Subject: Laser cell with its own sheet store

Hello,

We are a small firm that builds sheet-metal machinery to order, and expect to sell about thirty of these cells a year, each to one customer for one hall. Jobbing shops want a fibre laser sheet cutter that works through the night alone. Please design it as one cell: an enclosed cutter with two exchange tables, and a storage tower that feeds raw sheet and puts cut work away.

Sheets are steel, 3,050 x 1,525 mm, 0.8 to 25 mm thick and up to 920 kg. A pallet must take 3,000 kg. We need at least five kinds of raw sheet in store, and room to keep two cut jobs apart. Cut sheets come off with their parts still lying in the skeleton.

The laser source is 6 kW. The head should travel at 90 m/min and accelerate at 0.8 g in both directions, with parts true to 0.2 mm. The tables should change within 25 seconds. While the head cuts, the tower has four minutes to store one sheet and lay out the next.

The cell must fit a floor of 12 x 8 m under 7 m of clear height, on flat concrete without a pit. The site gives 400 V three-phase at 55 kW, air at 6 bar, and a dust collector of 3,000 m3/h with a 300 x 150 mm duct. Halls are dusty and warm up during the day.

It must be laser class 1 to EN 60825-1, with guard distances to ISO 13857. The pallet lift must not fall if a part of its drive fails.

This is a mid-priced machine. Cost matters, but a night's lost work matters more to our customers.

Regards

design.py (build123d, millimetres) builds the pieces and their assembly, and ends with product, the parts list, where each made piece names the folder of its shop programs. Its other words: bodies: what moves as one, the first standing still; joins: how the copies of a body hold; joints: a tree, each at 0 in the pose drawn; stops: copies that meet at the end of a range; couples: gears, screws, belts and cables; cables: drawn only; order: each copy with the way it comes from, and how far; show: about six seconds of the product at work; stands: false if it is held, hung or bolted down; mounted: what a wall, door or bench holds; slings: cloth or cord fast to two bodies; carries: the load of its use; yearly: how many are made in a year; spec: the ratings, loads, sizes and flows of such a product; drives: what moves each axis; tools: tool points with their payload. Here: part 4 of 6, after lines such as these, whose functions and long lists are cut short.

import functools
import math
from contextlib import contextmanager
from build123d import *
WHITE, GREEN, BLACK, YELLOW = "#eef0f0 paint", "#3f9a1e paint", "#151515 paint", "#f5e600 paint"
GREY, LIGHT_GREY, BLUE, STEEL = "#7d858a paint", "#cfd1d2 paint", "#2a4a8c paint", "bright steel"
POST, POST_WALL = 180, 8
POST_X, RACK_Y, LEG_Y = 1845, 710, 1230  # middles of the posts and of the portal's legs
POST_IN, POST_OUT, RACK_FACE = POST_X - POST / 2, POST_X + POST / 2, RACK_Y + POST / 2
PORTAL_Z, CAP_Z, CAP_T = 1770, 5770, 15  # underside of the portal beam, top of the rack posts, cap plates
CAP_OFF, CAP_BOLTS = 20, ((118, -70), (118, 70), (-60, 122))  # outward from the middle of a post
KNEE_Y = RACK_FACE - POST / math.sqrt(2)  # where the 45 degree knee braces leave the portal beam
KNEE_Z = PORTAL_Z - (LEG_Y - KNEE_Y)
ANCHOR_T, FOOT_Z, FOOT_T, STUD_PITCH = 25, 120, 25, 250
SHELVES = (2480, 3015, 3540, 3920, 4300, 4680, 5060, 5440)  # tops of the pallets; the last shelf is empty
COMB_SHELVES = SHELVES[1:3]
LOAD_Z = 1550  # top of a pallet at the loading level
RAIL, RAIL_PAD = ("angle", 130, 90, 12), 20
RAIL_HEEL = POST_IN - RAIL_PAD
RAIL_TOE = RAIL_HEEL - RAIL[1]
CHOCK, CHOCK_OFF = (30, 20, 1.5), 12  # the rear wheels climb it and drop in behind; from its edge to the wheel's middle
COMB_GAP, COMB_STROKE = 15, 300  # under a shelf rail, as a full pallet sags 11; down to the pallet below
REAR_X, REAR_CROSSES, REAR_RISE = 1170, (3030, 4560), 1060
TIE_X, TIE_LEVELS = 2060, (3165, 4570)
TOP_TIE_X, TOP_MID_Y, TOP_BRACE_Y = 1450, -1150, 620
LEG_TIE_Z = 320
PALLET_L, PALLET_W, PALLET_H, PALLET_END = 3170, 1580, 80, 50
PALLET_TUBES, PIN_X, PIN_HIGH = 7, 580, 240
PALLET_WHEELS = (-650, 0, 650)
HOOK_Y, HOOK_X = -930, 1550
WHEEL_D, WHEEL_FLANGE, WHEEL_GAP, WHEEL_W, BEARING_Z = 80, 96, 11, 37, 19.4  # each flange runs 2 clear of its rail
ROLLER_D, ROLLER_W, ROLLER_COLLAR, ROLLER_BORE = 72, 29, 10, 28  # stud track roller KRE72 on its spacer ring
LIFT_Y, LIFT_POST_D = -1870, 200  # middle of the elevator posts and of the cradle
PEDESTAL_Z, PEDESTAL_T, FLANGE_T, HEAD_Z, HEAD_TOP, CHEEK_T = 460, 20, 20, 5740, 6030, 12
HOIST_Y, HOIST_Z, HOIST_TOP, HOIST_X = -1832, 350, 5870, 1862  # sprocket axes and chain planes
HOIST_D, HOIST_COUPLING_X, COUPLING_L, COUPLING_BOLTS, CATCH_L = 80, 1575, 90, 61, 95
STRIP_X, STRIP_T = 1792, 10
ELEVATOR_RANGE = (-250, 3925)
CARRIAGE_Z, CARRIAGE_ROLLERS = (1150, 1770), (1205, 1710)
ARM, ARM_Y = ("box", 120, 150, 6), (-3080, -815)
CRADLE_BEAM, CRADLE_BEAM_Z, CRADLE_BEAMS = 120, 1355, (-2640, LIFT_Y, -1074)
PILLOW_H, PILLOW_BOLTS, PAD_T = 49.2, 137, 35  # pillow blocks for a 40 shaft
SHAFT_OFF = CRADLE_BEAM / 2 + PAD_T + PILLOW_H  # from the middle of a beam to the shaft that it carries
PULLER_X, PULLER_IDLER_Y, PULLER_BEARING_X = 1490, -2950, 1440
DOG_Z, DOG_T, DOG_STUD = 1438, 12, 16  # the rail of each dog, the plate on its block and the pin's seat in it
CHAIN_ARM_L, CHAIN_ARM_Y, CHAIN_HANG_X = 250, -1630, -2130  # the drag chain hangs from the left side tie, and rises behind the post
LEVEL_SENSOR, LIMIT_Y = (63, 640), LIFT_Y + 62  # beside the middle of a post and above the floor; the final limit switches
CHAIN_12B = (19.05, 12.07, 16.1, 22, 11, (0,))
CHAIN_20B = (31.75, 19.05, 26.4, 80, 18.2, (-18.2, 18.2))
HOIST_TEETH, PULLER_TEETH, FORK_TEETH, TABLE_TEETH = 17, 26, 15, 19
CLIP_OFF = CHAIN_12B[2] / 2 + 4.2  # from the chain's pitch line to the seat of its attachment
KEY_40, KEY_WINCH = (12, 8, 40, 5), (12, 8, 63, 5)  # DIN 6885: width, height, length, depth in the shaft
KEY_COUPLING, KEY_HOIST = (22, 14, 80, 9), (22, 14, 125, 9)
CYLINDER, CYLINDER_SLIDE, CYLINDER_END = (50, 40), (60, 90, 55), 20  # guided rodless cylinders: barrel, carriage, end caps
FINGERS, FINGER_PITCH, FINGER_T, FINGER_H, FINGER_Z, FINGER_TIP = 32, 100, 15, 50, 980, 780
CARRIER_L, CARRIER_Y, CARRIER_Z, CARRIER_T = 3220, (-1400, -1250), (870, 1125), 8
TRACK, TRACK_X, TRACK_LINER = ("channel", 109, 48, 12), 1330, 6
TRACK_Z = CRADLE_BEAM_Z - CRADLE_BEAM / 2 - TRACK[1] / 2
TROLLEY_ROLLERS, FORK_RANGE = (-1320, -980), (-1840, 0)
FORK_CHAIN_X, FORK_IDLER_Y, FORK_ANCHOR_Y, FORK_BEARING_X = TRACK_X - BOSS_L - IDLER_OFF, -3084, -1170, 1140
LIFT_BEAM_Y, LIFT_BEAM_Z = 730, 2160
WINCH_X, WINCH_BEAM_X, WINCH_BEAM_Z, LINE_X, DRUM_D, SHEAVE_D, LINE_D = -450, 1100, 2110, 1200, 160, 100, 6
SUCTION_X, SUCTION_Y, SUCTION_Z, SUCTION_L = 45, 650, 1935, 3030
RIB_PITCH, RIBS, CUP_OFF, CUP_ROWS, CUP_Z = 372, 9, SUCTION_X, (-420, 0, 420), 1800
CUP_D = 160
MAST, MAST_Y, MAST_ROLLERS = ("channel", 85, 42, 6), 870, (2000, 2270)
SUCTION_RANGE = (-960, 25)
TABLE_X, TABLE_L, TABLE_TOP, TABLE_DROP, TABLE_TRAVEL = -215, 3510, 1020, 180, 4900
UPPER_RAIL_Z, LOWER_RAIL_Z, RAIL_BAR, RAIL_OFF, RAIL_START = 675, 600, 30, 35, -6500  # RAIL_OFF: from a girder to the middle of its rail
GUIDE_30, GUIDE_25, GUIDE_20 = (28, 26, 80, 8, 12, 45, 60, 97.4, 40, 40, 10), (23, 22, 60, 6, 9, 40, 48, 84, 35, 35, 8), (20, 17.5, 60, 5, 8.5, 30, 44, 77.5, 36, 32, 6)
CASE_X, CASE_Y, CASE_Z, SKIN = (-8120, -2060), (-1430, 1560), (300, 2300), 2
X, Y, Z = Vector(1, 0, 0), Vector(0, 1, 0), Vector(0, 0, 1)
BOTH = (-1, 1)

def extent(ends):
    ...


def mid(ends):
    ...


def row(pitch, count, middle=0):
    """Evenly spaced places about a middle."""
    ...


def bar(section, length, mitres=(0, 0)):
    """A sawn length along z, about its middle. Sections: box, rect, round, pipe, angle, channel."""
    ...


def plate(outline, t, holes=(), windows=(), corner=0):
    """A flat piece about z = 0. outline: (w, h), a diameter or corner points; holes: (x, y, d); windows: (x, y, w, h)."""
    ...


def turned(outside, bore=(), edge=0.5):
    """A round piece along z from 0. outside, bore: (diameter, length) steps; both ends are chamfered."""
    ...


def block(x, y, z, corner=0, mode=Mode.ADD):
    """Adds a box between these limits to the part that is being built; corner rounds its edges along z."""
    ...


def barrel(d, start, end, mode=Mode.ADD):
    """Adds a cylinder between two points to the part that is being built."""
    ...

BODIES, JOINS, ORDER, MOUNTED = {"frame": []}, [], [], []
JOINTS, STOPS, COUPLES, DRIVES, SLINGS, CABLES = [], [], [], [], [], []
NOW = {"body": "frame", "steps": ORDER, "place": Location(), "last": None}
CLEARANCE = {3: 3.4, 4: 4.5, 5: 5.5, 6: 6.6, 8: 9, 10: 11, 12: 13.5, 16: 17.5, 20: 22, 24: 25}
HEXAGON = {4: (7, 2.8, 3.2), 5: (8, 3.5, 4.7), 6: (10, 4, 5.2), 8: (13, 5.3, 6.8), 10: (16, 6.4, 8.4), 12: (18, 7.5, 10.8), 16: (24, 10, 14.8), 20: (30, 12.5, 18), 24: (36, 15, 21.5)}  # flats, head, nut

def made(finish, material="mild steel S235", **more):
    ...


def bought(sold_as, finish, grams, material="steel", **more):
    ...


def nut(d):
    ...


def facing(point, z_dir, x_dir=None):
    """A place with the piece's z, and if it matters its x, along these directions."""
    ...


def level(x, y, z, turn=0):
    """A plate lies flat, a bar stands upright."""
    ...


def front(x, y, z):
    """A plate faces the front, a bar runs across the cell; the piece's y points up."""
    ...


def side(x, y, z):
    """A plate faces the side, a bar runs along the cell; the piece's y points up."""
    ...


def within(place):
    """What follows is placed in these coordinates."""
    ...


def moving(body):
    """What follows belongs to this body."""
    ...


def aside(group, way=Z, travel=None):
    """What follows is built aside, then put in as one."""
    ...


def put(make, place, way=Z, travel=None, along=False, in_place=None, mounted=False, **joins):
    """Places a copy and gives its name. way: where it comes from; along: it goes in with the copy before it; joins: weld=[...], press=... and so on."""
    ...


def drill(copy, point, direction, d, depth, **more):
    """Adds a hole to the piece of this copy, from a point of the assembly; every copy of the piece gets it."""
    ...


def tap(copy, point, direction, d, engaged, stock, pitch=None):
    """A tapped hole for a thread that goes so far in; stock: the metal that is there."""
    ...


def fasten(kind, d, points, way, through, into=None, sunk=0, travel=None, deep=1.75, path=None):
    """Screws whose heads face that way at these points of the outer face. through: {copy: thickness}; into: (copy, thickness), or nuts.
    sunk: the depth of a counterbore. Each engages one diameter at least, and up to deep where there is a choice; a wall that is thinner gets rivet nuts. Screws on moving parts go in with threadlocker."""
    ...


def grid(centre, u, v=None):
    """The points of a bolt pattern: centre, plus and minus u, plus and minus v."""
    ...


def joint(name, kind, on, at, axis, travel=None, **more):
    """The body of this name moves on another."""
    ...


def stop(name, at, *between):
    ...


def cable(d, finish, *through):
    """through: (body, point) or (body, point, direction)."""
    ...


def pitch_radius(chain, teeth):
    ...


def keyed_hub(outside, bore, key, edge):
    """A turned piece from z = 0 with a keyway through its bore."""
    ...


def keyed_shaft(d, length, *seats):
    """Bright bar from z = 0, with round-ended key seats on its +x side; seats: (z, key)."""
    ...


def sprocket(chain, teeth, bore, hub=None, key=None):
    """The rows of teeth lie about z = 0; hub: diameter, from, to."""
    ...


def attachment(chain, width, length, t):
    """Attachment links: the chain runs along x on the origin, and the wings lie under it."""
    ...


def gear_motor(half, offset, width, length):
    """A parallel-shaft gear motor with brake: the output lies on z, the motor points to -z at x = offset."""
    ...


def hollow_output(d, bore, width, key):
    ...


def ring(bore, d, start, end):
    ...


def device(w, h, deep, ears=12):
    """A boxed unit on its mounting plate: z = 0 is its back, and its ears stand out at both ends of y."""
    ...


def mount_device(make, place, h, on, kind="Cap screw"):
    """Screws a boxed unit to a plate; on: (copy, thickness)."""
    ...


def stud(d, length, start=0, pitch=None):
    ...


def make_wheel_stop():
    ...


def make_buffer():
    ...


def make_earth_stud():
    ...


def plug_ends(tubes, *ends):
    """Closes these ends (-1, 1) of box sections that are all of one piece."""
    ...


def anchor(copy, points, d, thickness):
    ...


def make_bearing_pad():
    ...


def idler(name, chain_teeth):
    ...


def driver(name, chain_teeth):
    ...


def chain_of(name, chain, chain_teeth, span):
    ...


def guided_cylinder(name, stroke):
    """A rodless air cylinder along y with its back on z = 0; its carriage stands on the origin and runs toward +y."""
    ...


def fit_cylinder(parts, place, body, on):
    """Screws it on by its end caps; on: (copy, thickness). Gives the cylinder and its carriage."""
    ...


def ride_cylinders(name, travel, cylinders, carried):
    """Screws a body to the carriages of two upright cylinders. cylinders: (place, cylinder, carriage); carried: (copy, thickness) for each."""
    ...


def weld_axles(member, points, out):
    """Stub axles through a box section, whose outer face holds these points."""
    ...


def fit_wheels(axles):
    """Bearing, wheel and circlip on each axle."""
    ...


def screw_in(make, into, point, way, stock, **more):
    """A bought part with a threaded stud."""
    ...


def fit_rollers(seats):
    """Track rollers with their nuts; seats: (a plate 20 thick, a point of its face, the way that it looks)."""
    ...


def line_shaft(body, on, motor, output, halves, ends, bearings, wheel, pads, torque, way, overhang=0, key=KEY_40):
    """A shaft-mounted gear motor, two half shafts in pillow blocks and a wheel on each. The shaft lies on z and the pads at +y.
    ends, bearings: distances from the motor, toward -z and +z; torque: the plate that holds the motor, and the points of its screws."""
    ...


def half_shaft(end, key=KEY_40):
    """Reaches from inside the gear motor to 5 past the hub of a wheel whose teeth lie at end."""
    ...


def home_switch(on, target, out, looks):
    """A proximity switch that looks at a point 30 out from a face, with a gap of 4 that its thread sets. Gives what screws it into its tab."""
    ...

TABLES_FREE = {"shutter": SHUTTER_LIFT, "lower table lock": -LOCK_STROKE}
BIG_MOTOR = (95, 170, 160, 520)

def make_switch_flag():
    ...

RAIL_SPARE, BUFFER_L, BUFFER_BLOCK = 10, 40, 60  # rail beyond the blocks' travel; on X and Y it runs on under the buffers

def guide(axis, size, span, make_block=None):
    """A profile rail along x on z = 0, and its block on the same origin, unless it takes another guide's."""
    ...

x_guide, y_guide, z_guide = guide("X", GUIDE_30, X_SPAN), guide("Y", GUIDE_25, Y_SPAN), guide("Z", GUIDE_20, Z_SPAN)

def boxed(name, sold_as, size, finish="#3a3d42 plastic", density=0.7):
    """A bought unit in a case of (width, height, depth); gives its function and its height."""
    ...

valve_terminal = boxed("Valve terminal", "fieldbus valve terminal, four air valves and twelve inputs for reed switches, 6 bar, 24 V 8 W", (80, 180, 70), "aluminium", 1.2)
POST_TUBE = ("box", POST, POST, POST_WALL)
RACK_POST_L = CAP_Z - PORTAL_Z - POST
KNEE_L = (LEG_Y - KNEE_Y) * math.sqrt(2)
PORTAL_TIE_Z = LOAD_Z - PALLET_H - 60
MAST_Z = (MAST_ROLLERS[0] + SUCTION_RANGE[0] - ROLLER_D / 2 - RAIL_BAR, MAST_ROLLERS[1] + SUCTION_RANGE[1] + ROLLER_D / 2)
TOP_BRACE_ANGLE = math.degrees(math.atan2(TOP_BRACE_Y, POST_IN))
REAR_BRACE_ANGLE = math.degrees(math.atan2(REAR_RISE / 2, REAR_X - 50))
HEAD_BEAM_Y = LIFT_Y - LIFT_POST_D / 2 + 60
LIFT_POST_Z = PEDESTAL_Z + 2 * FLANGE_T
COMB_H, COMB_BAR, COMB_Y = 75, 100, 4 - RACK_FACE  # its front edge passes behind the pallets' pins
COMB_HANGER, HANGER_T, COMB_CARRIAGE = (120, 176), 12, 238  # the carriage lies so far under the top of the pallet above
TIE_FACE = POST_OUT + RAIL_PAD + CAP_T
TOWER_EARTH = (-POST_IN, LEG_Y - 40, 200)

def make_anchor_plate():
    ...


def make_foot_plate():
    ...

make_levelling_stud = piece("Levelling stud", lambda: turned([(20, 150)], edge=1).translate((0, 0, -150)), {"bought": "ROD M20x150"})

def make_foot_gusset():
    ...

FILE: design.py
@made(WHITE)
def make_portal_leg():
    return bar(POST_TUBE, KNEE_Z - FOOT_Z, (0, 22.5))


@made(WHITE)
def make_portal_knee():
    return bar(POST_TUBE, KNEE_L, (-22.5, -45))


@made(WHITE)
def make_portal_beam():
    return bar(POST_TUBE, 2 * RACK_FACE)


@made(WHITE)
def make_portal_tie():
    return bar(("box", 120, POST, POST_WALL), 2 * (KNEE_Y - POST / math.sqrt(2) + PORTAL_Z - PORTAL_TIE_Z), (45, -45))


@made(WHITE)
def make_tube_cap():
    return plate((POST - 6, POST - 6), 4, holes=[(0, -60, 6)], corner=13)


@made(WHITE)
def make_front_post():
    return bar(POST_TUBE, RACK_POST_L)


@made(WHITE)
def make_rear_post():
    return bar(POST_TUBE, RACK_POST_L)


@made(WHITE)
def make_middle_post():
    return bar(("box", POST, 120, POST_WALL), RACK_POST_L - 100)


@made(WHITE)
def make_post_tie():
    return bar(("box", POST, 100, 6), 2 * RACK_Y - POST)


@made(WHITE)
def make_cap_plate():
    return plate((260, 290), CAP_T, holes=[(-CAP_OFF, 0, 30)], corner=10)


@made(WHITE)
def make_guide_mast():
    return bar(MAST, MAST_Z[1] - MAST_Z[0])


@made(LIGHT_GREY, "structural steel S355")
def make_shelf_rail():
    return bar(RAIL, 2 * RACK_FACE)


@made(WHITE)
def make_shelf_pad():
    """Gives the rail's bolt its thread and spreads its pull to the post's corners"""
    return plate((140, RAIL[2]), RAIL_PAD, corner=6)


@made(WHITE)
def make_post_pad():
    """Gives an end plate's bolts their thread"""
    return plate((150, 260), RAIL_PAD, corner=6)


@made(WHITE)
def make_comb():
    """The fork brings a cut sheet in under it and sinks to 10 over the pallet or its stack. The comb follows, its notches over the fingers, and strips
    the sheet, which falls 60. It goes down by its own weight, so a sheet that see-saws lifts it with 0.4 kN and can't bend it."""
    return plate((PALLET_L + 60, COMB_H), 8, windows=[(x, -COMB_H / 2, 36, 80) for x in row(FINGER_PITCH, FINGERS)])


@made(WHITE)
def make_comb_bar():
    return bar(("rect", COMB_BAR, 10), 2 * (POST_IN - CYLINDER_SLIDE[2] - HANGER_T))


@made(WHITE)
def make_comb_hanger():
    return plate(COMB_HANGER, HANGER_T, corner=4)


comb_cylinder = guided_cylinder("Comb", COMB_STROKE)


@made(BLACK)
def make_wheel_chock():
    """An empty pallet takes 0.3 kN to pull over a pair of them, and a full one 2.3 kN."""
    return plate(CHOCK[:2], CHOCK[2], corner=2)


@made(LIGHT_GREY)
def make_rear_channel():
    return bar(("channel", 80, 45, 6), 2 * POST_OUT)


@made(LIGHT_GREY)
def make_rear_upright():
    return bar(("box", 100, 60, 4), CAP_Z - SHELVES[0] + 40)


@made(GREY)
def make_rear_brace():
    return bar(("box", 70, 30, 3), math.hypot(2 * REAR_X - 100, REAR_RISE), (REAR_BRACE_ANGLE, REAR_BRACE_ANGLE))


@made(WHITE)
def make_top_cross_beam():
    return bar(("box", 120, POST, 5), 2 * POST_IN)


@made(WHITE)
def make_top_brace():
    return bar(("box", 60, 50, 3), 2 * math.hypot(POST_IN, TOP_BRACE_Y), (TOP_BRACE_ANGLE, TOP_BRACE_ANGLE))


@made(WHITE)
def make_brace_gusset():
    return plate((300, 160), 6, corner=10)


@made(WHITE)
def make_top_tie():
    return bar(("box", 160, POST, 5), -RACK_FACE - HEAD_BEAM_Y - 60)


@made(WHITE)
def make_top_spreader():
    return bar(("box", 80, POST, 4), 2 * TOP_TIE_X - 160)


@made(WHITE)
def make_head_beam():
    return bar(("box", 120, POST, 5), 2 * (POST_IN - CAP_T))


@made(WHITE)
def make_end_plate():
    return plate((150, 260), CAP_T, corner=6)


@made(WHITE)
def make_lift_beam():
    return bar(("box", 100, POST, 5), 2 * (RAIL_HEEL - CAP_T))


@made(WHITE)
def make_side_tie():
    return bar(("box", 80, 150, 5), -RACK_Y - LIFT_Y + 140)


@made(WHITE)
def make_tie_stub():
    return bar(("box", 120, 150, 5), TIE_X - 40 - TIE_FACE)


@made(WHITE)
def make_tie_cap():
    return plate((76, 146), 3, holes=[(0, -55, 5)], corner=8)


# ---- pallet

@made(GREEN)
def make_pallet_tube():
    return bar(("box", 60, PALLET_H, 4), PALLET_L - 2 * PALLET_END)


@made(GREEN)
def make_pallet_end():
    return bar(("box", PALLET_END, PALLET_H, 5), PALLET_W)


@made(WHITE)
def make_pallet_strap():
    return bar(("rect", 50, 8), PALLET_W + 42)


@made(GREEN)
def make_pallet_deck():
    """Three of them close each of the two pallets for cut work, so that no edge dives and no part falls between the tubes"""
    return plate(((PALLET_L - 2 * PALLET_END) / 3 - 2, PALLET_W - 30), SKIN, corner=5)


@made(LIGHT_GREY)
def make_pallet_tab():
    return plate([(-50, 0), (50, 0), (50, PALLET_H), (32, PALLET_H + PIN_HIGH), (-32, PALLET_H + PIN_HIGH), (-50, PALLET_H)], 8)


@made(WHITE)
def make_pin_socket():
    return bar(("pipe", 42, 8), 60)


@made(LIGHT_GREY)
def make_sheet_pin():
    return bar(("round", 25), PALLET_H + PIN_HIGH)


@made(GREEN)
def make_pallet_hook():
    """The elevator rises the last 30 to a shelf with the puller's dog under the slot, which has 3 of play each way and a lead-in."""
    nose = HOOK_Y + PALLET_W / 2
    slot = [(nose + s * u, v) for s in (1, -1) for u, v in ((19, -130), (13, -124), (13, -100))[::s]]
    return plate([(0, 0), (0, -PALLET_H), (nose + 50, -PALLET_H), (nose + 35, -130), *slot, (nose - 35, -130), (nose - 35, -30), (nose, 0)], 15)


# ---- elevator posts and hoist

@made(WHITE)
def make_pedestal_cheek():
    return plate((250, PEDESTAL_Z - FOOT_Z), PEDESTAL_T, holes=[(HOIST_Y - LIFT_Y - 15, HOIST_Z - (PEDESTAL_Z + FOOT_Z) / 2, HOIST_D + 20)])


@made(WHITE)
def make_pedestal_front():
    return plate((POST - 2 * PEDESTAL_T, PEDESTAL_Z - FOOT_Z), CHEEK_T)


@made(WHITE)
def make_post_flange():
    return plate((290, 340), FLANGE_T, windows=[(0, HOIST_Y - LIFT_Y - 10, 130, 222)], corner=10)


@made(WHITE)
def make_elevator_post():
    return bar(("box", POST, LIFT_POST_D, POST_WALL), HEAD_Z - LIFT_POST_Z)


@made(STEEL, "wear steel 450 HB")
def make_guide_strip():
    """Ground straight on the welded post; the rollers press on it with 870 MPa."""
    return bar(("rect", 40, STRIP_T), HEAD_Z - 800)


def head_cheek():
    return plate((LIFT_POST_D, HEAD_TOP - HEAD_Z - 6), CHEEK_T, holes=[(HOIST_Y - LIFT_Y, HOIST_TOP - (HEAD_TOP - 6 + HEAD_Z) / 2, 50.4)])


@made(WHITE)
def make_inner_head_cheek():
    return head_cheek()


@made(WHITE)
def make_outer_head_cheek():
    return head_cheek()


@made(WHITE)
def make_head_front():
    return plate((POST - 2 * CHEEK_T, HEAD_TOP - HEAD_Z - 6), CHEEK_T)


@made(WHITE)
def make_head_cap():
    return plate((POST, LIFT_POST_D), 6)


@made(BLACK, "structural steel S355")
def make_head_axle():
    return bar(("round", 50), POST - 2)


@made(BLACK)
def make_axle_flange():
    return plate(170, CAP_T)


@made(WHITE)
def make_buffer_bracket():
    return plate((70, 80), CAP_T, corner=4)


HOIST_IDLER = "idler sprocket 20B-2, 17 teeth, on two sealed roller bearings"
HOIST_MOTOR = "bevel gear motor 11 kW, 87:1, servo with spring brake and absolute encoder, hollow shaft 80"
FLANGE_UNIT = "square cast housing with insert ball bearing for an 80 shaft"
SAFETY_CATCH = "flange bearing for an 80 shaft with a centrifugal safety catch, which locks at 25 rpm, holds 8 kN m and opens a stop contact"


@bought(HOIST_IDLER, "blackened steel", 5500)
def make_hoist_idler():
    return sprocket(CHAIN_20B, HOIST_TEETH, 75.2, (130, -27, 27))


@bought(HOIST_IDLER, STEEL, 2900)
def make_hoist_idler_sleeve():
    return ring(50.1, 75, 0.2, POST - 2 * CHEEK_T - 0.2)


@bought("sprocket 20B-2, 17 teeth, bore 80, keyway 22", "blackened steel", 8500)
def make_hoist_sprocket():
    """At full load its key bears 112 MPa."""
    return sprocket(CHAIN_20B, HOIST_TEETH, HOIST_D, (120, -82, 48), KEY_HOIST)


make_hoist_chain = chain_of("Hoist", CHAIN_20B, HOIST_TEETH, HOIST_TOP - HOIST_Z)


def flange_housing(d, length, bore):
    with BuildPart() as part:
        block((-104, 104), (-104, 104), (0, 22), corner=18)
        barrel(d, (0, 0, 22), (0, 0, length))
        barrel(bore, (0, 0, 0), (0, 0, length), Mode.SUBTRACT)
    return part.part


@bought(FLANGE_UNIT, BLACK, 5900, "cast iron")
def make_flange_bearing():
    return flange_housing(165, 58, 100.2)


@bought(FLANGE_UNIT, STEEL, 1500)
def make_flange_bearing_ring():
    return ring(HOIST_D, 100, 4, 86.6)


@bought(SAFETY_CATCH, BLACK, 14000, "cast iron")
def make_safety_catch():
    """It holds its side of the cradle if gear, coupling or brake fails"""
    return flange_housing(196, CATCH_L, 110.2)


@bought(SAFETY_CATCH, STEEL, 3000)
def make_catch_hub():
    return Pos(0, 0, CATCH_L / 2) * hollow_output(110, HOIST_D, CATCH_L - 4, KEY_COUPLING)


level_sensor = boxed("Level sensor", "laser distance sensor, 6 m, to 0.5 mm, fieldbus, 24 V 3 W", (36, 70, 60), density=1.3)


STUB_KEYS = ((COUPLING_L / 2 - 2, KEY_COUPLING), (HOIST_X - HOIST_COUPLING_X - 19, KEY_HOIST), (POST_OUT + CATCH_L / 2 - HOIST_COUPLING_X - 2, KEY_COUPLING))
SHAFT_KEYS = ((68, KEY_HOIST), (HOIST_COUPLING_X - 2 - COUPLING_L / 2, KEY_COUPLING))


@made(STEEL, "steel C45")
def make_hoist_stub():
    return keyed_shaft(HOIST_D, POST_OUT + CATCH_L - HOIST_COUPLING_X, *STUB_KEYS)


@made(STEEL, "steel C45")
def make_hoist_shaft():
    return keyed_shaft(HOIST_D, HOIST_COUPLING_X - 4, *SHAFT_KEYS)


@made("blackened steel", "steel C45")
def make_coupling_half():
    """Shrunk on: the fit alone holds 6 kN m, against 2.3 at full load."""
    return keyed_hub([(155, COUPLING_L)], HOIST_D - 0.08, KEY_COUPLING, 1)


@bought(HOIST_MOTOR, BLUE, 110000, "cast iron")
def make_hoist_gearbox():
    """The output lies on z; the motor flange looks to -x, the feet to -y."""
    with BuildPart() as part:
        with BuildSketch():
            Polygon((-270, -215), (140, -215), (140, 150), (-90, 150), (-270, 70), align=None)
        extrude(amount=95, both=True)
        block((-290, 150), (-230, -205), (-150, 150))  # feet
        block((115, 150), (-205, 155), (-118, 118))  # end flange
        barrel(230, (0, 0, -115), (0, 0, 115))  # bearing covers
        barrel(240, (-300, -30, 0), (-270, -30, 0))  # motor flange
        for x, y in ((-200, -150), (-200, 40), (80, -150), (80, 110)):
            barrel(45, (x, y, -112), (x, y, 112))
        barrel(110.2, (0, 0, -115), (0, 0, 115), Mode.SUBTRACT)
    return part.part


@bought(HOIST_MOTOR, "#262626 paint", 55000)
def make_hoist_motor():
    with BuildPart() as part:
        with BuildSketch():
            Rectangle(215, 215)
        extrude(amount=350)
        chamfer(part.edges().filter_by(Axis.Z), 32)
        block((-50, 50), (100, 135), (60, 170), corner=5)  # terminal box
    return part.part


@bought(HOIST_MOTOR, STEEL, 8000)
def make_hoist_output():
    return hollow_output(110, HOIST_D, 236, KEY_HOIST)


@made(BLACK)
def make_gearbox_sole():
    return plate((480, 520), ANCHOR_T, corner=15)


@made(LIGHT_GREY)
def make_gearbox_stool():
    return bar(("rect", 50, HOIST_Z - 230 - ANCHOR_T), 440)


# ---- cradle

ARM_X = RAIL_TOE + ARM[1] / 2
RAIL_TOP = LOAD_Z - PALLET_H
CHEEK_X = RAIL_TOE + ARM[1] + 10
ROLLER_OFF = LIFT_POST_D / 2 + STRIP_T + ROLLER_D / 2 + 0.3
TRACK_Y = (TROLLEY_ROLLERS[0] + FORK_RANGE[0] - ROLLER_D / 2 - 60, TROLLEY_ROLLERS[1] + ROLLER_D / 2 + 60)
PULLER_Y, FORK_SHAFT_Z = CRADLE_BEAMS[2] + SHAFT_OFF, CRADLE_BEAM_Z - SHAFT_OFF
HOIST_RUN_Y = HOIST_Y + pitch_radius(CHAIN_20B, HOIST_TEETH)
PULLER_RUN_Z, DOGS = CRADLE_BEAM_Z + pitch_radius(CHAIN_12B, PULLER_TEETH), {-1: "left dog", 1: "right dog"}
DOG_Y, SLIDE_PAD_T = LIFT_Y + HOOK_Y, 8
DOG_SPAN = (DOG_Y - GUIDE_20[7] / 2 - RAIL_SPARE, 2 * mid(ARM_Y) + 3 * GUIDE_20[2] - DOG_Y + GUIDE_20[7] / 2 + RAIL_SPARE)  # its holes fit an arm either way round
DOG_FACE = RAIL_TOE - GUIDE_20[5] - DOG_T
FINAL_LIMITS = [(30 - POST_IN, LIMIT_Y, z + end) for z, end in zip(CARRIAGE_Z, ELEVATOR_RANGE)]  # the carriage plate's edges, at the buffers
SMALL_MOTOR = (65, 125, 120, 400)


@made(WHITE)
def make_cradle_arm():
    return bar(ARM, extent(ARM_Y))


@made(WHITE)
def make_arm_cap():
    return plate((ARM[1] - 4, ARM[2] - 4), 4, holes=[(x, -40, 16) for x in (-30, 30)], corner=10)


@made(WHITE)
def make_cradle_beam():
    return bar(("box", CRADLE_BEAM, CRADLE_BEAM, 8), 2 * RAIL_TOE)


@made(WHITE)
def make_chain_arm():
    """Carries the moving end of the drag chain behind the post"""
    return bar(("box", 30, 30, 3), CHAIN_ARM_L)


@made(WHITE)
def make_carriage_plate():
    sockets = [(t * ROLLER_OFF, z - mid(CARRIAGE_Z), 54) for t in BOTH for z in CARRIAGE_ROLLERS]  # for the rollers' nuts
    return plate((2 * ROLLER_OFF + 110, extent(CARRIAGE_Z)), 20, holes=sockets, corner=25)


@made(WHITE)
def make_roller_boss():
    return plate(84, 20)


@made(WHITE)
def make_roller_guard():
    return plate((110, 400), 10, holes=[(8, z, 50) for z in row(95, 4)], corner=6)


@made(WHITE, "structural steel S355")
def make_chain_hanger():
    return plate([(0, -150), (60, -150), (195, -70), (195, 70), (60, 150), (0, 150)], 25)


@bought("chain anchor 20B-2 with tensioning screw M20, 40 take-up", "blackened steel", 1600)
def make_hoist_attachment():
    """Holds both ends of the chain; its screw takes up the slack and levels the cradle."""
    seat = -CHAIN_20B[2] / 2 - 5.2
    with BuildPart() as part:
        add(attachment(CHAIN_20B, 135, 127, 5))
        block((-150, -63.5), (-20, 20), (seat, seat + 5))
        block((-150, -130), (-20, 20), (seat - 30, seat))
        barrel(20, (-195, 0, seat - 14), (-126, 0, seat - 14))
    return part.part


@made("white plastic", "acetal (POM)")
def make_slide_pad():
    """Shimmed at assembly to run 2 clear of the post, which is straightened and plumbed to 1."""
    return plate((100, 60), SLIDE_PAD_T, corner=5)


@made(GREY, "structural steel S355")
def make_fork_track():
    return bar(TRACK, TRACK_Y[1] - TRACK_Y[0])


@made(STEEL, "wear steel 450 HB")
def make_track_liner():
    """The fork's rollers press on it with 860 MPa"""
    return bar(("rect", TRACK[2] - TRACK[3], TRACK_LINER), extent(TRACK_Y))


@made(BLACK)
def make_track_stop():
    return bar(("rect", 60, 30), 50)


@made(WHITE)
def make_torque_plate():
    beam = SHAFT_OFF - CRADLE_BEAM / 2
    return plate([(40, -55), (190, -55), (190, 60), (100, 100), (100, 150), (CRADLE_BEAM / 2, 150), (CRADLE_BEAM / 2, beam), (40, beam)], 12)


SMALL_GEAR = "shaft-mounted gear motor 1.1 kW, 40:1, with spring brake and encoder, hollow shaft 40"
make_puller_sprocket, make_fork_sprocket = driver("Puller", PULLER_TEETH), driver("Fork", FORK_TEETH)
make_puller_idler, make_fork_idler = idler("Puller", PULLER_TEETH), idler("Fork", FORK_TEETH)
make_puller_chain = chain_of("Puller", CHAIN_12B, PULLER_TEETH, PULLER_Y - PULLER_IDLER_Y)
make_fork_chain = chain_of("Fork", CHAIN_12B, FORK_TEETH, CRADLE_BEAMS[2] - FORK_IDLER_Y)


@bought(SMALL_GEAR, "#2b3038 paint", 30000, "aluminium and steel")
def make_cradle_motor():
    return gear_motor(*SMALL_MOTOR)


@bought(SMALL_GEAR, STEEL, 1400)
def make_cradle_output():
    return hollow_output(60, 40, SMALL_MOTOR[2], KEY_40)


@made(STEEL, "steel C45")
def make_puller_shaft():
    return half_shaft(PULLER_X)


@made(STEEL, "steel C45")
def make_fork_shaft():
    return half_shaft(FORK_CHAIN_X)


@bought("pusher dog link 12B with 20 mm pin", "blackened steel", 220)
def make_puller_dog():
    with BuildPart() as part:
        add(attachment(CHAIN_12B, 27.4, 38, 4))
        for s in BOTH:  # the link's inner plates
            block((-5, 5), sorted((s * 6.5, s * 13.7)), (CHAIN_12B[2] / 2 + 0.2, CHAIN_12B[2] / 2 + 3))
        barrel(20, (0, 11.2, 0), (0, DOG_FACE - PULLER_X, 0))
        barrel(DOG_STUD - 0.04, (0, DOG_FACE - PULLER_X, 0), (0, DOG_FACE + DOG_T - 1 - PULLER_X, 0))
    return part.part


@made("blackened steel")
def make_dog_plate():
    """Holds the far end of the dog's pin on a guide block, which takes its weight and its moment: 42 N m at the start, of the 200 that it is rated for."""
    return bar(("rect", GUIDE_20[6], DOG_T), 77)


dog_guide = guide("Dog", GUIDE_20, DOG_SPAN, z_guide[1])


# ---- fork

STRIP_AT = SHELVES[0] + 10 - FINGER_Z + FINGER_H / 2  # the elevator, with the fingers 10 over the lowest pallet
CARRIER_H = CARRIER_Z[1] - CARRIER_Z[0]
TROLLEY_X = TRACK_X + TRACK[3] + 1 + ROLLER_W + ROLLER_COLLAR
FORK_RUN_Z = FORK_SHAFT_Z - pitch_radius(CHAIN_12B, FORK_TEETH)
PALLET_HOME = (30 - RAIL_TOE, DOG_Y - GUIDE_20[7] / 2, DOG_Z)  # the end of the dog's block, with the pallet drawn in
FORK_HOME = (TROLLEY_X + 10, CRADLE_BEAMS[0] - CRADLE_BEAM / 2 - 30, TRACK_Z + 46)  # the trolley's edge leaves it 45 before the fork is back
ANCHOR_H = int(FORK_RUN_Z - CLIP_OFF - CARRIER_Z[1])


@made(LIGHT_GREY)
def make_carrier_face():
    return plate((CARRIER_L, CARRIER_H), CARRIER_T)


@made(LIGHT_GREY)
def make_carrier_back():
    return plate((CARRIER_L, CARRIER_H), CARRIER_T, windows=[(x, FINGER_Z - sum(CARRIER_Z) / 2, FINGER_T + 0.3, FINGER_H + 0.3) for x in row(FINGER_PITCH, FINGERS)])


@made(LIGHT_GREY)
def make_carrier_flat():
    return plate((CARRIER_L, CARRIER_Y[1] - CARRIER_Y[0] - 2 * CARRIER_T), CARRIER_T)


@made(WHITE, "structural steel S355")
def make_trolley_plate():
    top, rear = FORK_HOME[2], TROLLEY_ROLLERS[1] + 45
    return plate([(CARRIER_Y[0], CARRIER_Z[1]), (CARRIER_Y[1], CARRIER_Z[1]), (rear, TRACK_Z - 45), (rear, top), (CARRIER_Y[0] + 35, top), (CARRIER_Y[0], top - 50)], 20)


@made(LIGHT_GREY)
def make_chain_anchor():
    return bar(("rect", 60, ANCHOR_H), 200)


@made(STEEL, "structural steel S355")
def make_fork_finger():
    length = FINGER_TIP - CARRIER_Y[0] - CARRIER_T
    return plate([(0, -FINGER_H / 2), (400, -FINGER_H / 2), (length, 7), (length, 17), (length - 40, FINGER_H / 2), (0, FINGER_H / 2)], FINGER_T)


# ---- suction lift

WINCH_Z = WINCH_BEAM_Z + 40 + PAD_T + PILLOW_H
WINCH_PLATE_X = WINCH_X + BIG_MOTOR[2] / 2 + 6
SUCTION_LIMIT, COMB_VALVES = (WINCH_PLATE_X + 34, SUCTION_Y - 12.5, WINCH_BEAM_Z - 70), (-1200, LIFT_BEAM_Y + 50, LIFT_BEAM_Z)
DRUM_W, DRUM_END = 68, LINE_X + 35
SHEAVE_Y = SUCTION_Y - (SHEAVE_D + LINE_D) / 2
MAST_PLATE_X = POST_IN - MAST[3] - 1 - ROLLER_W - ROLLER_COLLAR - 10
WINCH_GEAR = "shaft-mounted gear motor 3 kW, 72:1, with spring brake and absolute encoder, hollow shaft 40"
SHEAVE = "wire rope sheave 100 with sealed ball bearing"


@made(WHITE)
def make_winch_beam():
    return bar(("box", 80, 80, 6), 2 * LIFT_BEAM_Y - 100)


@made(WHITE)
def make_winch_plate():
    return plate((200, 150), 12, corner=4)


@made(GREY)
def make_sheave_bracket():
    return plate([(-70, 0), (70, 0), (35, 90), (-35, 90)], 20)


@made(GREY)
def make_sheave_guard():
    return plate([(-140, 0), (140, 0), (100, 50), (-100, 50)], 4)


@bought(WINCH_GEAR, "#1d2c4d paint", 62000, "cast iron")
def make_winch_motor():
    return gear_motor(*BIG_MOTOR)


@bought(WINCH_GEAR, STEEL, 1900)
def make_winch_output():
    return hollow_output(60, 40, BIG_MOTOR[2], KEY_40)


@made(STEEL, "steel C45")
def make_short_winch_shaft():
    return half_shaft(DRUM_END + WINCH_X, KEY_WINCH)


@made(STEEL, "steel C45")
def make_long_winch_shaft():
    return half_shaft(DRUM_END - WINCH_X, KEY_WINCH)


@made("blackened steel", "steel C45")
def make_drum():
    return keyed_hub([(DRUM_D + 24, 6), (DRUM_D, DRUM_W), (DRUM_D + 24, 6), (72, 35)], 40.02, KEY_40, 0.5)


@bought("drum clamp for a 6 mm wire rope", "zinc steel", 60)
def make_rope_clamp():
    """It lies on the drum at +y; two dead turns stay on the drum beside it."""
    with BuildPart() as part:
        block((-18, 18), (DRUM_D / 2 - 5, DRUM_D / 2 + 10), (-10, 10))
        barrel(DRUM_D, (0, 0, -10), (0, 0, 10), Mode.SUBTRACT)
    return part.part


@bought(SHEAVE, STEEL, 1100)
def make_sheave():
    return turned([(SHEAVE_D + 20, 4), (SHEAVE_D, 12), (SHEAVE_D + 20, 4)], [(40.2, 20)])


@bought(SHEAVE, STEEL, 580)
def make_sheave_hub():
    return turned([(40, 80)])


@made(GREY)
def make_suction_beam():
    return bar(("box", 60, 90, 4), SUCTION_L)


@made(GREY)
def make_suction_rib():
    return bar(("box", 50, 50, 4), 2 * SUCTION_Y - 60)


@made(LIGHT_GREY)
def make_rib_cap():
    return plate((42, 50), 3, corner=3)


@made(GREY)
def make_cup_bracket():
    return plate((95, 60), 10, corner=8)


@made(GREY)
def make_suction_stub():
    return bar(("box", 80, 80, 5), MAST_Y - SUCTION_Y - 60)


@made(GREY)
def make_suction_yoke():
    return bar(("box", 60, 80, 5), 2 * (MAST_PLATE_X - 10))


@made(GREY)
def make_mast_plate():
    return plate((80, MAST_ROLLERS[1] + 40 - SUCTION_Z + 45), 20, corner=8)


@made(GREY)
def make_lifting_pad():
    return plate((170, 50), 15, corner=5)


@made(GREY)
def make_pump_plate():
    return plate((RIB_PITCH + 30, 240), 8, corner=8)


@bought("weld-on lifting eye, 1 t", GREY, 150)
def make_lifting_eye():
    with BuildPart() as part:
        block((-14, 14), (-22, 22), (0, 8), corner=4)
        barrel(45, (-5, 0, 25), (5, 0, 25))
        barrel(25, (-5, 0, 25), (5, 0, 25), Mode.SUBTRACT)
    return part.part


@bought("sprung level compensator, 25 stroke, M20 body, with hose port", STEEL, 330, threads=stud(20, 32))
def make_cup_plunger():
    with BuildPart() as part:
        barrel(12, (0, 0, -45), (0, 0, -32))
        barrel(20, (0, 0, -32), (0, 0, 0))
        barrel(30, (0, 0, 0), (0, 0, 8))
        barrel(22, (0, 0, 8), (0, 0, SUCTION_Z + 25 - CUP_Z - 60))
    return part.part


@bought("flat vacuum cup 160, nitrile, M12 spigot", "black rubber", 450, "rubber NBR", threads=stud(12, 14))
def make_vacuum_cup():
    with BuildPart() as part:
        with BuildSketch(Plane.XZ):
            with BuildLine():
                Polyline((2.5, -14), (6, -14), (6, 0), (16, 0), (16, 18), (42, 32), (CUP_D / 2, 57), (CUP_D / 2, 60), (CUP_D / 2 - 2, 60), (36, 44), (2.5, 44), close=True)
            make_face()
        revolve(axis=Axis.Z)
    return part.part


@bought("dry vane vacuum pump 40 m3/h, -85 kPa, 400 V 1.1 kW, with intake filter, tank and check valve", "#55595c paint", 26000, "cast iron")
def make_vacuum_pump():
    with BuildPart() as part:
        add(device(300, 170, 40))
        barrel(165, (-190, 0, 100), (190, 0, 100))
    return part.part


@bought("vacuum valve block, four zones, 24 V, with vacuum switch; holds without power, vents when switched", "aluminium", 1800, "aluminium")
def make_valve_block():
    return device(200, 70, 70)


@bought("double sheet gauge with sprung contact probe and air knife separator, 24 V", "#55595c paint", 6000, "aluminium")
def make_sheet_gauge():
    """Its x points down. The probe lies on the sheet, level with the cups' lips; the knife stands outside the pallet and blows into the edge of the stack."""
    lips, edge = SUCTION_Z - CUP_Z, PALLET_W / 2 - SUCTION_Y - 30
    with BuildPart() as part:
        add(device(60, 260, 60))
        barrel(50, (0, 90, 35), (-75, 90, 35))  # valve
        barrel(20, (0, -60, 35), (lips - 40, -60, 35))
        barrel(40, (lips - 40, -60, 35), (lips, -60, 35))  # probe
        barrel(20, (0, 90, 60), (0, 90, edge + 35))
        barrel(18, (0, 90, edge + 24), (lips - 15, 90, edge + 24))
        block((lips - 15, lips + 15), (40, 140), (edge + 10, edge + 38))  # knife
        block((lips + 2, lips + 4), (45, 135), (edge + 10, edge + 25), mode=Mode.SUBTRACT)
    return part.part


# ================================================================ tower: assembly

def tower_base(x, y):
    """An anchored plate with four studs and their lower nuts; gives what closes it once the foot stands on them."""
    sole = put(make_anchor_plate, level(x, y, ANCHOR_T / 2), mounted=True)
    anchor(sole, grid((x, y, ANCHOR_T), X * 180, Y * 180), 20, ANCHOR_T)
    points = grid((x, y, 0), X * STUD_PITCH / 2, Y * STUD_PITCH / 2)
    for point in points:
        tap(sole, point + Z * ANCHOR_T, -Z, 20, ANCHOR_T, ANCHOR_T)
        put(make_levelling_stud, Location(point + Z * 152))
    for point in points:
        put(nut(20), Location(point + Z * (FOOT_Z - FOOT_T - HEXAGON[20][2])))

    def close(foot):
        for point in points:
            drill(foot, point + Z * FOOT_Z, -Z, 26, FOOT_T)
            put(nut(20), Location(point + Z * FOOT_Z), travel=40)
    return close


def on_post(s, t, z):
    """The place of a cap plate, whose x and y point away from the middle of the rack."""
    return facing((s * (POST_X + CAP_OFF), t * RACK_Y, z), Z * s * t, X * s)


def post_pad(post, s, out, y, z):
    """out: 1 on the post's outer face, -1 on its inner face."""
    return put(make_post_pad, side(s * (POST_X + out * (POST + RAIL_PAD) / 2), y, z), X * s * out, weld=post)


def side_frame(s):
    """Portal and three posts, welded lying down and stood on their studs."""
    x = s * POST_X
    closers = [tower_base(x, t * LEG_Y) for t in BOTH]
    with aside(f"side frame {s:+}", Z, 1300):
        beam = put(make_portal_beam, front(x, 0, PORTAL_Z + POST / 2))
        knees = [put(make_portal_knee, facing((x, t * (LEG_Y + KNEE_Y) / 2, (KNEE_Z + PORTAL_Z) / 2), (Z - Y * t).normalized(), (Z + Y * t).normalized()), -Z, weld=beam) for t in BOTH]
        tie = put(make_portal_tie, facing((x, 0, PORTAL_TIE_Z), Y * s, Z), -Z, weld=knees)
        legs = [put(make_portal_leg, facing((x, t * LEG_Y, (KNEE_Z + FOOT_Z) / 2), Z, Y * t), -Z, weld=knee) for t, knee in zip(BOTH, knees)]
        feet = [put(make_foot_plate, level(x, t * LEG_Y, FOOT_Z - FOOT_T / 2), -Z, weld=leg) for t, leg in zip(BOTH, legs)]
        for t, leg, foot in zip(BOTH, legs, feet):
            for out in (Y * t, X * s):
                put(make_foot_gusset, facing(Vector(x, t * LEG_Y, FOOT_Z) + out * POST / 2, out.cross(Z), out), out, weld=[leg, foot])
        for t in BOTH:
            put(make_tube_cap, front(x, t * (RACK_FACE + 2), PORTAL_Z + POST / 2), Y * t, weld=beam)
        turn = 90 - 90 * s
        posts = [put(make, level(x, y, CAP_Z - RACK_POST_L / 2, turn), weld=beam) for make, y in ((make_front_post, -RACK_Y), (make_rear_post, RACK_Y))]
        middle = put(make_middle_post, level(x, 0, CAP_Z - 50 - RACK_POST_L / 2, turn), weld=beam)
        put(make_post_tie, front(x, 0, CAP_Z - 50), weld=[*posts, middle])
        caps = [put(make_cap_plate, on_post(s, t, CAP_Z + CAP_T / 2), weld=post) for t, post in zip(BOTH, posts)]
        mast = put(make_guide_mast, level(s * POST_IN, MAST_Y, sum(MAST_Z) / 2, 90 * s), -X * s, weld=knees[1])
        mast_stop = put(make_wheel_stop, front(s * (POST_IN - MAST[3] - RAIL_BAR / 2), MAST_Y, MAST_Z[0] + RAIL_BAR / 2), -Z, weld=mast)
        pads = {}
        for top in (LOAD_Z, *SHELVES):
            carriers = [tie] * 3 if top == LOAD_Z else [posts[0], middle, posts[1]]
            pads[top] = [put(make_shelf_pad, side(s * (POST_IN - RAIL_PAD / 2), y, top - PALLET_H - RAIL[2] / 2), -X * s, weld=on) for y, on in zip(row(RACK_Y, 3), carriers)]
        pads["lift"] = [post_pad(post, s, -1, t * LIFT_BEAM_Y, LIFT_BEAM_Z) for t, post in zip(BOTH, posts)]
        pads["leg"], pads["ties"] = post_pad(legs[0], s, -1, -LEG_Y, LEG_TIE_Z), [post_pad(posts[0], s, 1, -RACK_Y, z) for z in TIE_LEVELS]
        if s < 0:
            put(make_earth_stud, facing(TOWER_EARTH, X), X, weld=legs[1])
    for close, foot in zip(closers, feet):
        close(foot)
    return {"front post": posts[0], "rear post": posts[1], "pads": pads, "caps": caps, "mast stop": mast_stop}


def shelf_rail(s, top, pads):
    """A level rail. The rear wheel of a stored pallet stands between its stop and a chock; at the loading level the dogs keep hold of the pallet."""
    z, x = top - PALLET_H, s * (RAIL_TOE + 20)
    with aside(f"rail {top} {s:+}", -X * s):
        rail = put(make_shelf_rail, facing((s * RAIL_HEEL, 0, z), -Y * s, -X * s))
        block_copy = put(make_wheel_stop, level(x, PALLET_WHEELS[-1] + WHEEL_D / 2 + RAIL_BAR / 2 + (0 if top == LOAD_Z else 0.5), z + 27.5), weld=rail)
        if top != LOAD_Z:
            put(make_wheel_chock, level(x, PALLET_WHEELS[-1] - CHOCK_OFF - CHOCK[1] / 2, z + CHOCK[2] / 2), weld=rail)
    for y, pad in zip(row(RACK_Y, 3), pads):
        fasten("Bolt", 16, [(s * (RAIL_HEEL - RAIL[3]), y, z - 35)], -X * s, {rail: RAIL[3]}, (pad, RAIL_PAD))
    return rail, block_copy


def comb(name, top, frames):
    """It hangs on a cylinder at each front post, under the shelf with this top."""
    places = [facing((s * POST_IN, -RACK_Y, top - COMB_CARRIAGE), -X * s, Y * s) for s in BOTH]
    cylinders = [(place, *fit_cylinder(comb_cylinder, place, name, (frame["front post"], POST_WALL))) for place, frame in zip(places, frames)]
    z = top - PALLET_H - RAIL[3] - COMB_GAP
    with moving(name), aside(name, -Y, 150):
        flat = put(make_comb_bar, side(0, COMB_Y + COMB_BAR / 2, z - 5))
        put(make_comb, front(0, 10 - RACK_FACE, z - 10 - COMB_H / 2), -Z, weld=flat)
        hangers = [put(make_comb_hanger, side(s * (POST_IN - CYLINDER_SLIDE[2] - HANGER_T / 2), COMB_Y + COMB_HANGER[0] / 2 - 1, z + 5 - COMB_HANGER[1] / 2), X * s, weld=flat) for s in BOTH]
    ride_cylinders(name, (-COMB_STROKE, 0), cylinders, [(hanger, HANGER_T) for hanger in hangers])


def spanning_beam(make, y, z, face=RAIL_HEEL):
    """A beam with an end plate for each post's pad."""
    beam = put(make, side(0, y, z))
    return beam, [put(make_end_plate, side(s * (face - CAP_T / 2), y, z), X * s, weld=beam) for s in BOTH]


def bolt_ends(plates, y, z, pads, face=RAIL_HEEL, thickness=RAIL_PAD):
    for s, end, pad in zip(BOTH, plates, pads):
        fasten("Bolt", 12, grid((s * (face - CAP_T), y, z), Y * 28, Z * 112), -X * s, {end: CAP_T}, (pad, thickness))

def pallet(group, y, top, way, travel):
    with within(Location((0, y, top))), aside(group, way, travel):
        tubes = [put(make_pallet_tube, side(0, v, -PALLET_H / 2)) for v in row((PALLET_W - 60) / (PALLET_TUBES - 1), PALLET_TUBES)]
        ends = [put(make_pallet_end, facing((s * (PALLET_L - PALLET_END) / 2, 0, -PALLET_H / 2), -Y * s, X * s), X * s, weld=tubes) for s in BOTH]
        for x in row((PALLET_L - 2 * PALLET_END) / 3, 3) if top in SHELVES[:len(COMB_SHELVES)] else ():
            put(make_pallet_deck, level(x, 0, SKIN / 2), weld=tubes)
        straps = [put(make_pallet_strap, front(s * PIN_X, -21, -PALLET_H - 4), -Z, weld=tubes) for s in BOTH]
        for s in BOTH:
            put(make_pallet_tab, front(s * PIN_X, PALLET_W / 2 + 4, -PALLET_H), Y, weld=tubes[-1])
        sockets = [put(make_pin_socket, level(s * PIN_X, -PALLET_W / 2 - 21, -PALLET_H + 30), weld=strap) for s, strap in zip(BOTH, straps)]
        for s, end in zip(BOTH, ends):
            put(make_pallet_hook, side(s * HOOK_X, -PALLET_W / 2, 0), -Y, weld=end)
        axles = [axle for s, end in zip(BOTH, ends) for axle in weld_axles(end, [(s * PALLET_L / 2, v, -PALLET_H / 2) for v in PALLET_WHEELS], X * s)]
        wheels = fit_wheels(axles)
        for s, end in zip(BOTH, ends):
            plug_ends([end], -s)
        for s, strap in zip(BOTH, straps):
            put(make_sheet_pin, level(s * PIN_X, -PALLET_W / 2 - 21, (PIN_HIGH - PALLET_H) / 2), rests=strap)
    return wheels


def suction_frame():
    top = SUCTION_Z + 45
    with moving("suction"), aside("suction frame", [Z * 500, Y * 2500]):
        ribs_x = row(RIB_PITCH, RIBS, SUCTION_X)
        ribs = [put(make_suction_rib, front(x, 0, SUCTION_Z)) for x in ribs_x]
        beams = [put(make_suction_beam, side(SUCTION_X, t * SUCTION_Y, SUCTION_Z), Y * t, weld=ribs) for t in BOTH]
        for x in ribs_x:
            put(make_rib_cap, front(x, -SUCTION_Y - 31.5, SUCTION_Z), -Y, weld=beams[0])
        cups = [(Vector(x - CUP_OFF, y, SUCTION_Z + 25), put(make_cup_bracket, level(x - 22, y, SUCTION_Z + 30), weld=rib)) for x, rib in zip(ribs_x[1::2], ribs[1::2]) for y in CUP_ROWS]
        stubs = [put(make_suction_stub, front(s * 1400, (SUCTION_Y + MAST_Y) / 2, SUCTION_Z), Y, weld=beams[1]) for s in BOTH]
        yoke = put(make_suction_yoke, side(0, MAST_Y, SUCTION_Z), Y, weld=stubs)
        plates = [put(make_mast_plate, side(s * MAST_PLATE_X, MAST_Y, (MAST_ROLLERS[1] + SUCTION_Z - 5) / 2), X * s, weld=yoke) for s in BOTH]
        pads = {(s, t): put(make_lifting_pad, level(s * (LINE_X + WINCH_BEAM_X) / 2, t * SUCTION_Y, top + 7.5, 90 - 90 * s), weld=beam) for s in BOTH for t, beam in zip(BOTH, beams)}
        put(make_switch_flag, level(SUCTION_LIMIT[0], SUCTION_Y, top + 20), weld=beams[1])  # it meets the top limit switch 15 higher
        pump_x = (ribs_x[5] + ribs_x[6]) / 2
        shelves = [put(make_pump_plate, level(pump_x, t * 210, SUCTION_Z + 29), weld=ribs[5:7]) for t in BOTH]
        for (s, t), pad in pads.items():
            put(make_lifting_eye, level(s * LINE_X, t * SUCTION_Y, top + 15), weld=pad)
        plug_ends(beams, *BOTH)
        rollers = fit_rollers([(cheek, Vector(s * (MAST_PLATE_X + 10), MAST_Y, z), X * s) for s, cheek in zip(BOTH, plates) for z in MAST_ROLLERS])
        buffers = [screw_in(make_buffer, pad, Vector(s * WINCH_BEAM_X, t * SUCTION_Y, top + 15), Z, 15) for (s, t), pad in pads.items()]
        plungers = [put(make_cup_plunger, facing(point, -Z), -Z, 60) for point, _ in cups]
        for point, bracket in cups:
            drill(bracket, point, Z, 20.5, 10)
            put(nut(20), Location(point + Z * 10), travel=40)
        for (point, _), plunger in zip(cups, plungers):
            screw_in(make_vacuum_cup, plunger, Vector(point.X, point.Y, CUP_Z + 60), -Z, 18)
        mount_device(make_vacuum_pump, level(pump_x, -210, SUCTION_Z + 33), 170, (shelves[0], 8), "Button screw")
        mount_device(make_valve_block, level(pump_x, 210, SUCTION_Z + 33), 70, (shelves[1], 8), "Button screw")
        mount_device(make_sheet_gauge, facing(((ribs_x[-2] + ribs_x[-1]) / 2, -SUCTION_Y - 30, SUCTION_Z), -Y, -Z), 260, (beams[0], 4))
    return rollers, buffers


def winch(frames, rollers, buffers):
    with aside("winch deck", [Z * 400, -Y * 2500]):
        beams = [spanning_beam(make_lift_beam, t * LIFT_BEAM_Y, LIFT_BEAM_Z) for t in BOTH]
        crosses = [put(make_winch_beam, front(x, 0, WINCH_BEAM_Z), weld=[beam for beam, _ in beams]) for x in (-WINCH_BEAM_X, WINCH_BEAM_X, SUCTION_LIMIT[0])]
        seats = [put(make_bearing_pad, front(s * WINCH_BEAM_X, 0, WINCH_BEAM_Z + 40 + PAD_T / 2), weld=cross) for s, cross in zip(BOTH, crosses)]
        torque = put(make_winch_plate, side(WINCH_PLATE_X, -160, WINCH_BEAM_Z + 115), weld=crosses[2])
        brackets = {(s, t): put(make_sheave_bracket, side(s * (WINCH_BEAM_X + 20), t * SHEAVE_Y, WINCH_BEAM_Z + 40), weld=cross) for s, cross in zip(BOTH, crosses) for t in BOTH}
        for s in BOTH:
            put(make_sheave_guard, front(s * WINCH_BEAM_X, -LIFT_BEAM_Y, LIFT_BEAM_Z + POST / 2), weld=beams[0][0])
        home_switch(crosses[2], SUCTION_LIMIT, -Z, Y)()
        mount_device(valve_terminal[0], facing(COMB_VALVES, Y, Z), valve_terminal[1], (beams[1][0], 5), "Button screw")
        with within(facing((WINCH_X, 0, WINCH_Z), X, -Y)):
            case, output, drums = line_shaft("winch", "frame", make_winch_motor, make_winch_output, (make_short_winch_shaft, make_long_winch_shaft), (DRUM_END + WINCH_X, DRUM_END - WINCH_X),
                                         (WINCH_BEAM_X + WINCH_X, WINCH_BEAM_X - WINCH_X), make_drum, seats, (torque, grid((160, 0, BIG_MOTOR[2] / 2 + 12), X * 70, Y * 45)), -Y, DRUM_W + 7, KEY_WINCH)
            with moving("winch"):
                for s, drum in zip(BOTH, drums):
                    for turn in (0, 180):
                        with within(facing((0, 0, s * LINE_X - WINCH_X), Z * s, X) * Rot(0, 0, turn)):
                            clamp = put(make_rope_clamp, Location(), Y, 15)
                            fasten("Cap screw", 10, [(0, DRUM_D / 2 + 10, 0)], Y, {clamp: 10}, (drum, 50), travel=30)
                            drill(clamp, (0, DRUM_D / 2, 0), -Y, CLEARANCE[10], 1)
        for (s, t), bracket in brackets.items():
            point, name = Vector(s * (WINCH_BEAM_X + 30), t * SHEAVE_Y, WINCH_BEAM_Z + 95), f"{'left' if s < 0 else 'right'} {'front' if t < 0 else 'rear'} sheave"
            hub = put(make_sheave_hub, facing(point, X * s), X * s)
            with moving(name):
                put(make_sheave, facing((s * (LINE_X - 10), point.Y, point.Z), X * s), along=True)
            fasten("Bolt", 16, [point + X * s * 80], X * s, {hub: 80}, (bracket, 20))
            joint(name, "hinge", "frame", (s * LINE_X, point.Y, point.Z), X)
            over = point.Z + (SHEAVE_D + LINE_D) / 2
            cable(LINE_D, "steel", ("winch", (s * (LINE_X + 12 * t), 0, WINCH_Z - t * (DRUM_D + LINE_D) / 2)), ("frame", (s * (LINE_X + 9 * t), t * 130, WINCH_Z - t * (DRUM_D + LINE_D) / 2.3)), ("frame", (s * LINE_X, point.Y, over), Y * t), ("frame", (s * LINE_X, t * SUCTION_Y, point.Z), -Z),
                  ("suction", (s * LINE_X, t * SUCTION_Y, SUCTION_Z + 108), -Z))
    for k, (_, plates) in enumerate(beams):
        bolt_ends(plates, BOTH[k] * LIFT_BEAM_Y, LIFT_BEAM_Z, [frame["pads"]["lift"][k] for frame in frames])
    joint("suction", "slide", "frame", (0, MAST_Y, MAST_ROLLERS[0]), Z, SUCTION_RANGE, after={"fork": FORK_RANGE[0], **TABLES_FREE, "upper table": -TABLE_TRAVEL})
    stop("suction", SUCTION_RANGE[0], rollers[0], frames[0]["mast stop"])
    stop("suction", SUCTION_RANGE[1], buffers[0], crosses[0])
    COUPLES.append({"follows": "winch", "drive": "suction", "cable": True, "ratio": -360 / math.pi / (DRUM_D + LINE_D)})
    # 3 kW at 1430 rpm is 20 N m; through 72:1 at 92 % on a radius of 83 that is 15.9 kN and 172 mm/s.
    DRIVES.append({"joint": "suction", "by": [case, output], "rated": 15900, "peak": 28000, "speed": 172, "brake": True})


def rack():
    frames = [side_frame(s) for s in BOTH]
    with aside("leg tie", -Y, 300):
        _, plates = spanning_beam(make_lift_beam, -LEG_Y, LEG_TIE_Z)
    bolt_ends(plates, -LEG_Y, LEG_TIE_Z, [frame["pads"]["leg"] for frame in frames])
    loading = [shelf_rail(s, LOAD_Z, frame["pads"][LOAD_Z]) for s, frame in zip(BOTH, frames)]
    winch(frames, *suction_frame())
    rails = {top: [shelf_rail(s, top, frame["pads"][top])[0] for s, frame in zip(BOTH, frames)] for top in SHELVES}
    for name, top in zip(("lower comb", "upper comb"), COMB_SHELVES):
        comb(name, top, frames)
    with aside("rear frame", Y):
        channels = [put(make_rear_channel, facing((0, RACK_FACE, top), X, -Z)) for top in SHELVES[:-1]]
        uprights = [put(make_rear_upright, level(s * REAR_X, RACK_FACE + 75, (CAP_Z + SHELVES[0] - 40) / 2), Y, weld=channels) for s in BOTH]
        for s in BOTH:
            for z in REAR_CROSSES:
                run = Vector(2 * REAR_X - 100, 0, s * REAR_RISE).normalized()
                put(make_rear_brace, facing((0, RACK_FACE + 75 + s * 15, z), run, run.cross(Y) * s), Y, weld=uprights)
            NOW["last"] = None
    for top, channel in zip(SHELVES, channels):
        for s, frame in zip(BOTH, frames):
            fasten("Cap screw", 8, grid((s * POST_X, RACK_FACE + 6, top), X * 40), Y, {channel: 6}, (frame["rear post"], POST_WALL))
    for top in SHELVES[:-1]:
        wheels = pallet(f"pallet {top}", 0, top, [Z * 3, -Y * 1900], None)
        JOINS.extend([wheel, rails[top][k // len(PALLET_WHEELS)], "rests"] for k, wheel in enumerate(wheels))
    return frames, loading[0][1]
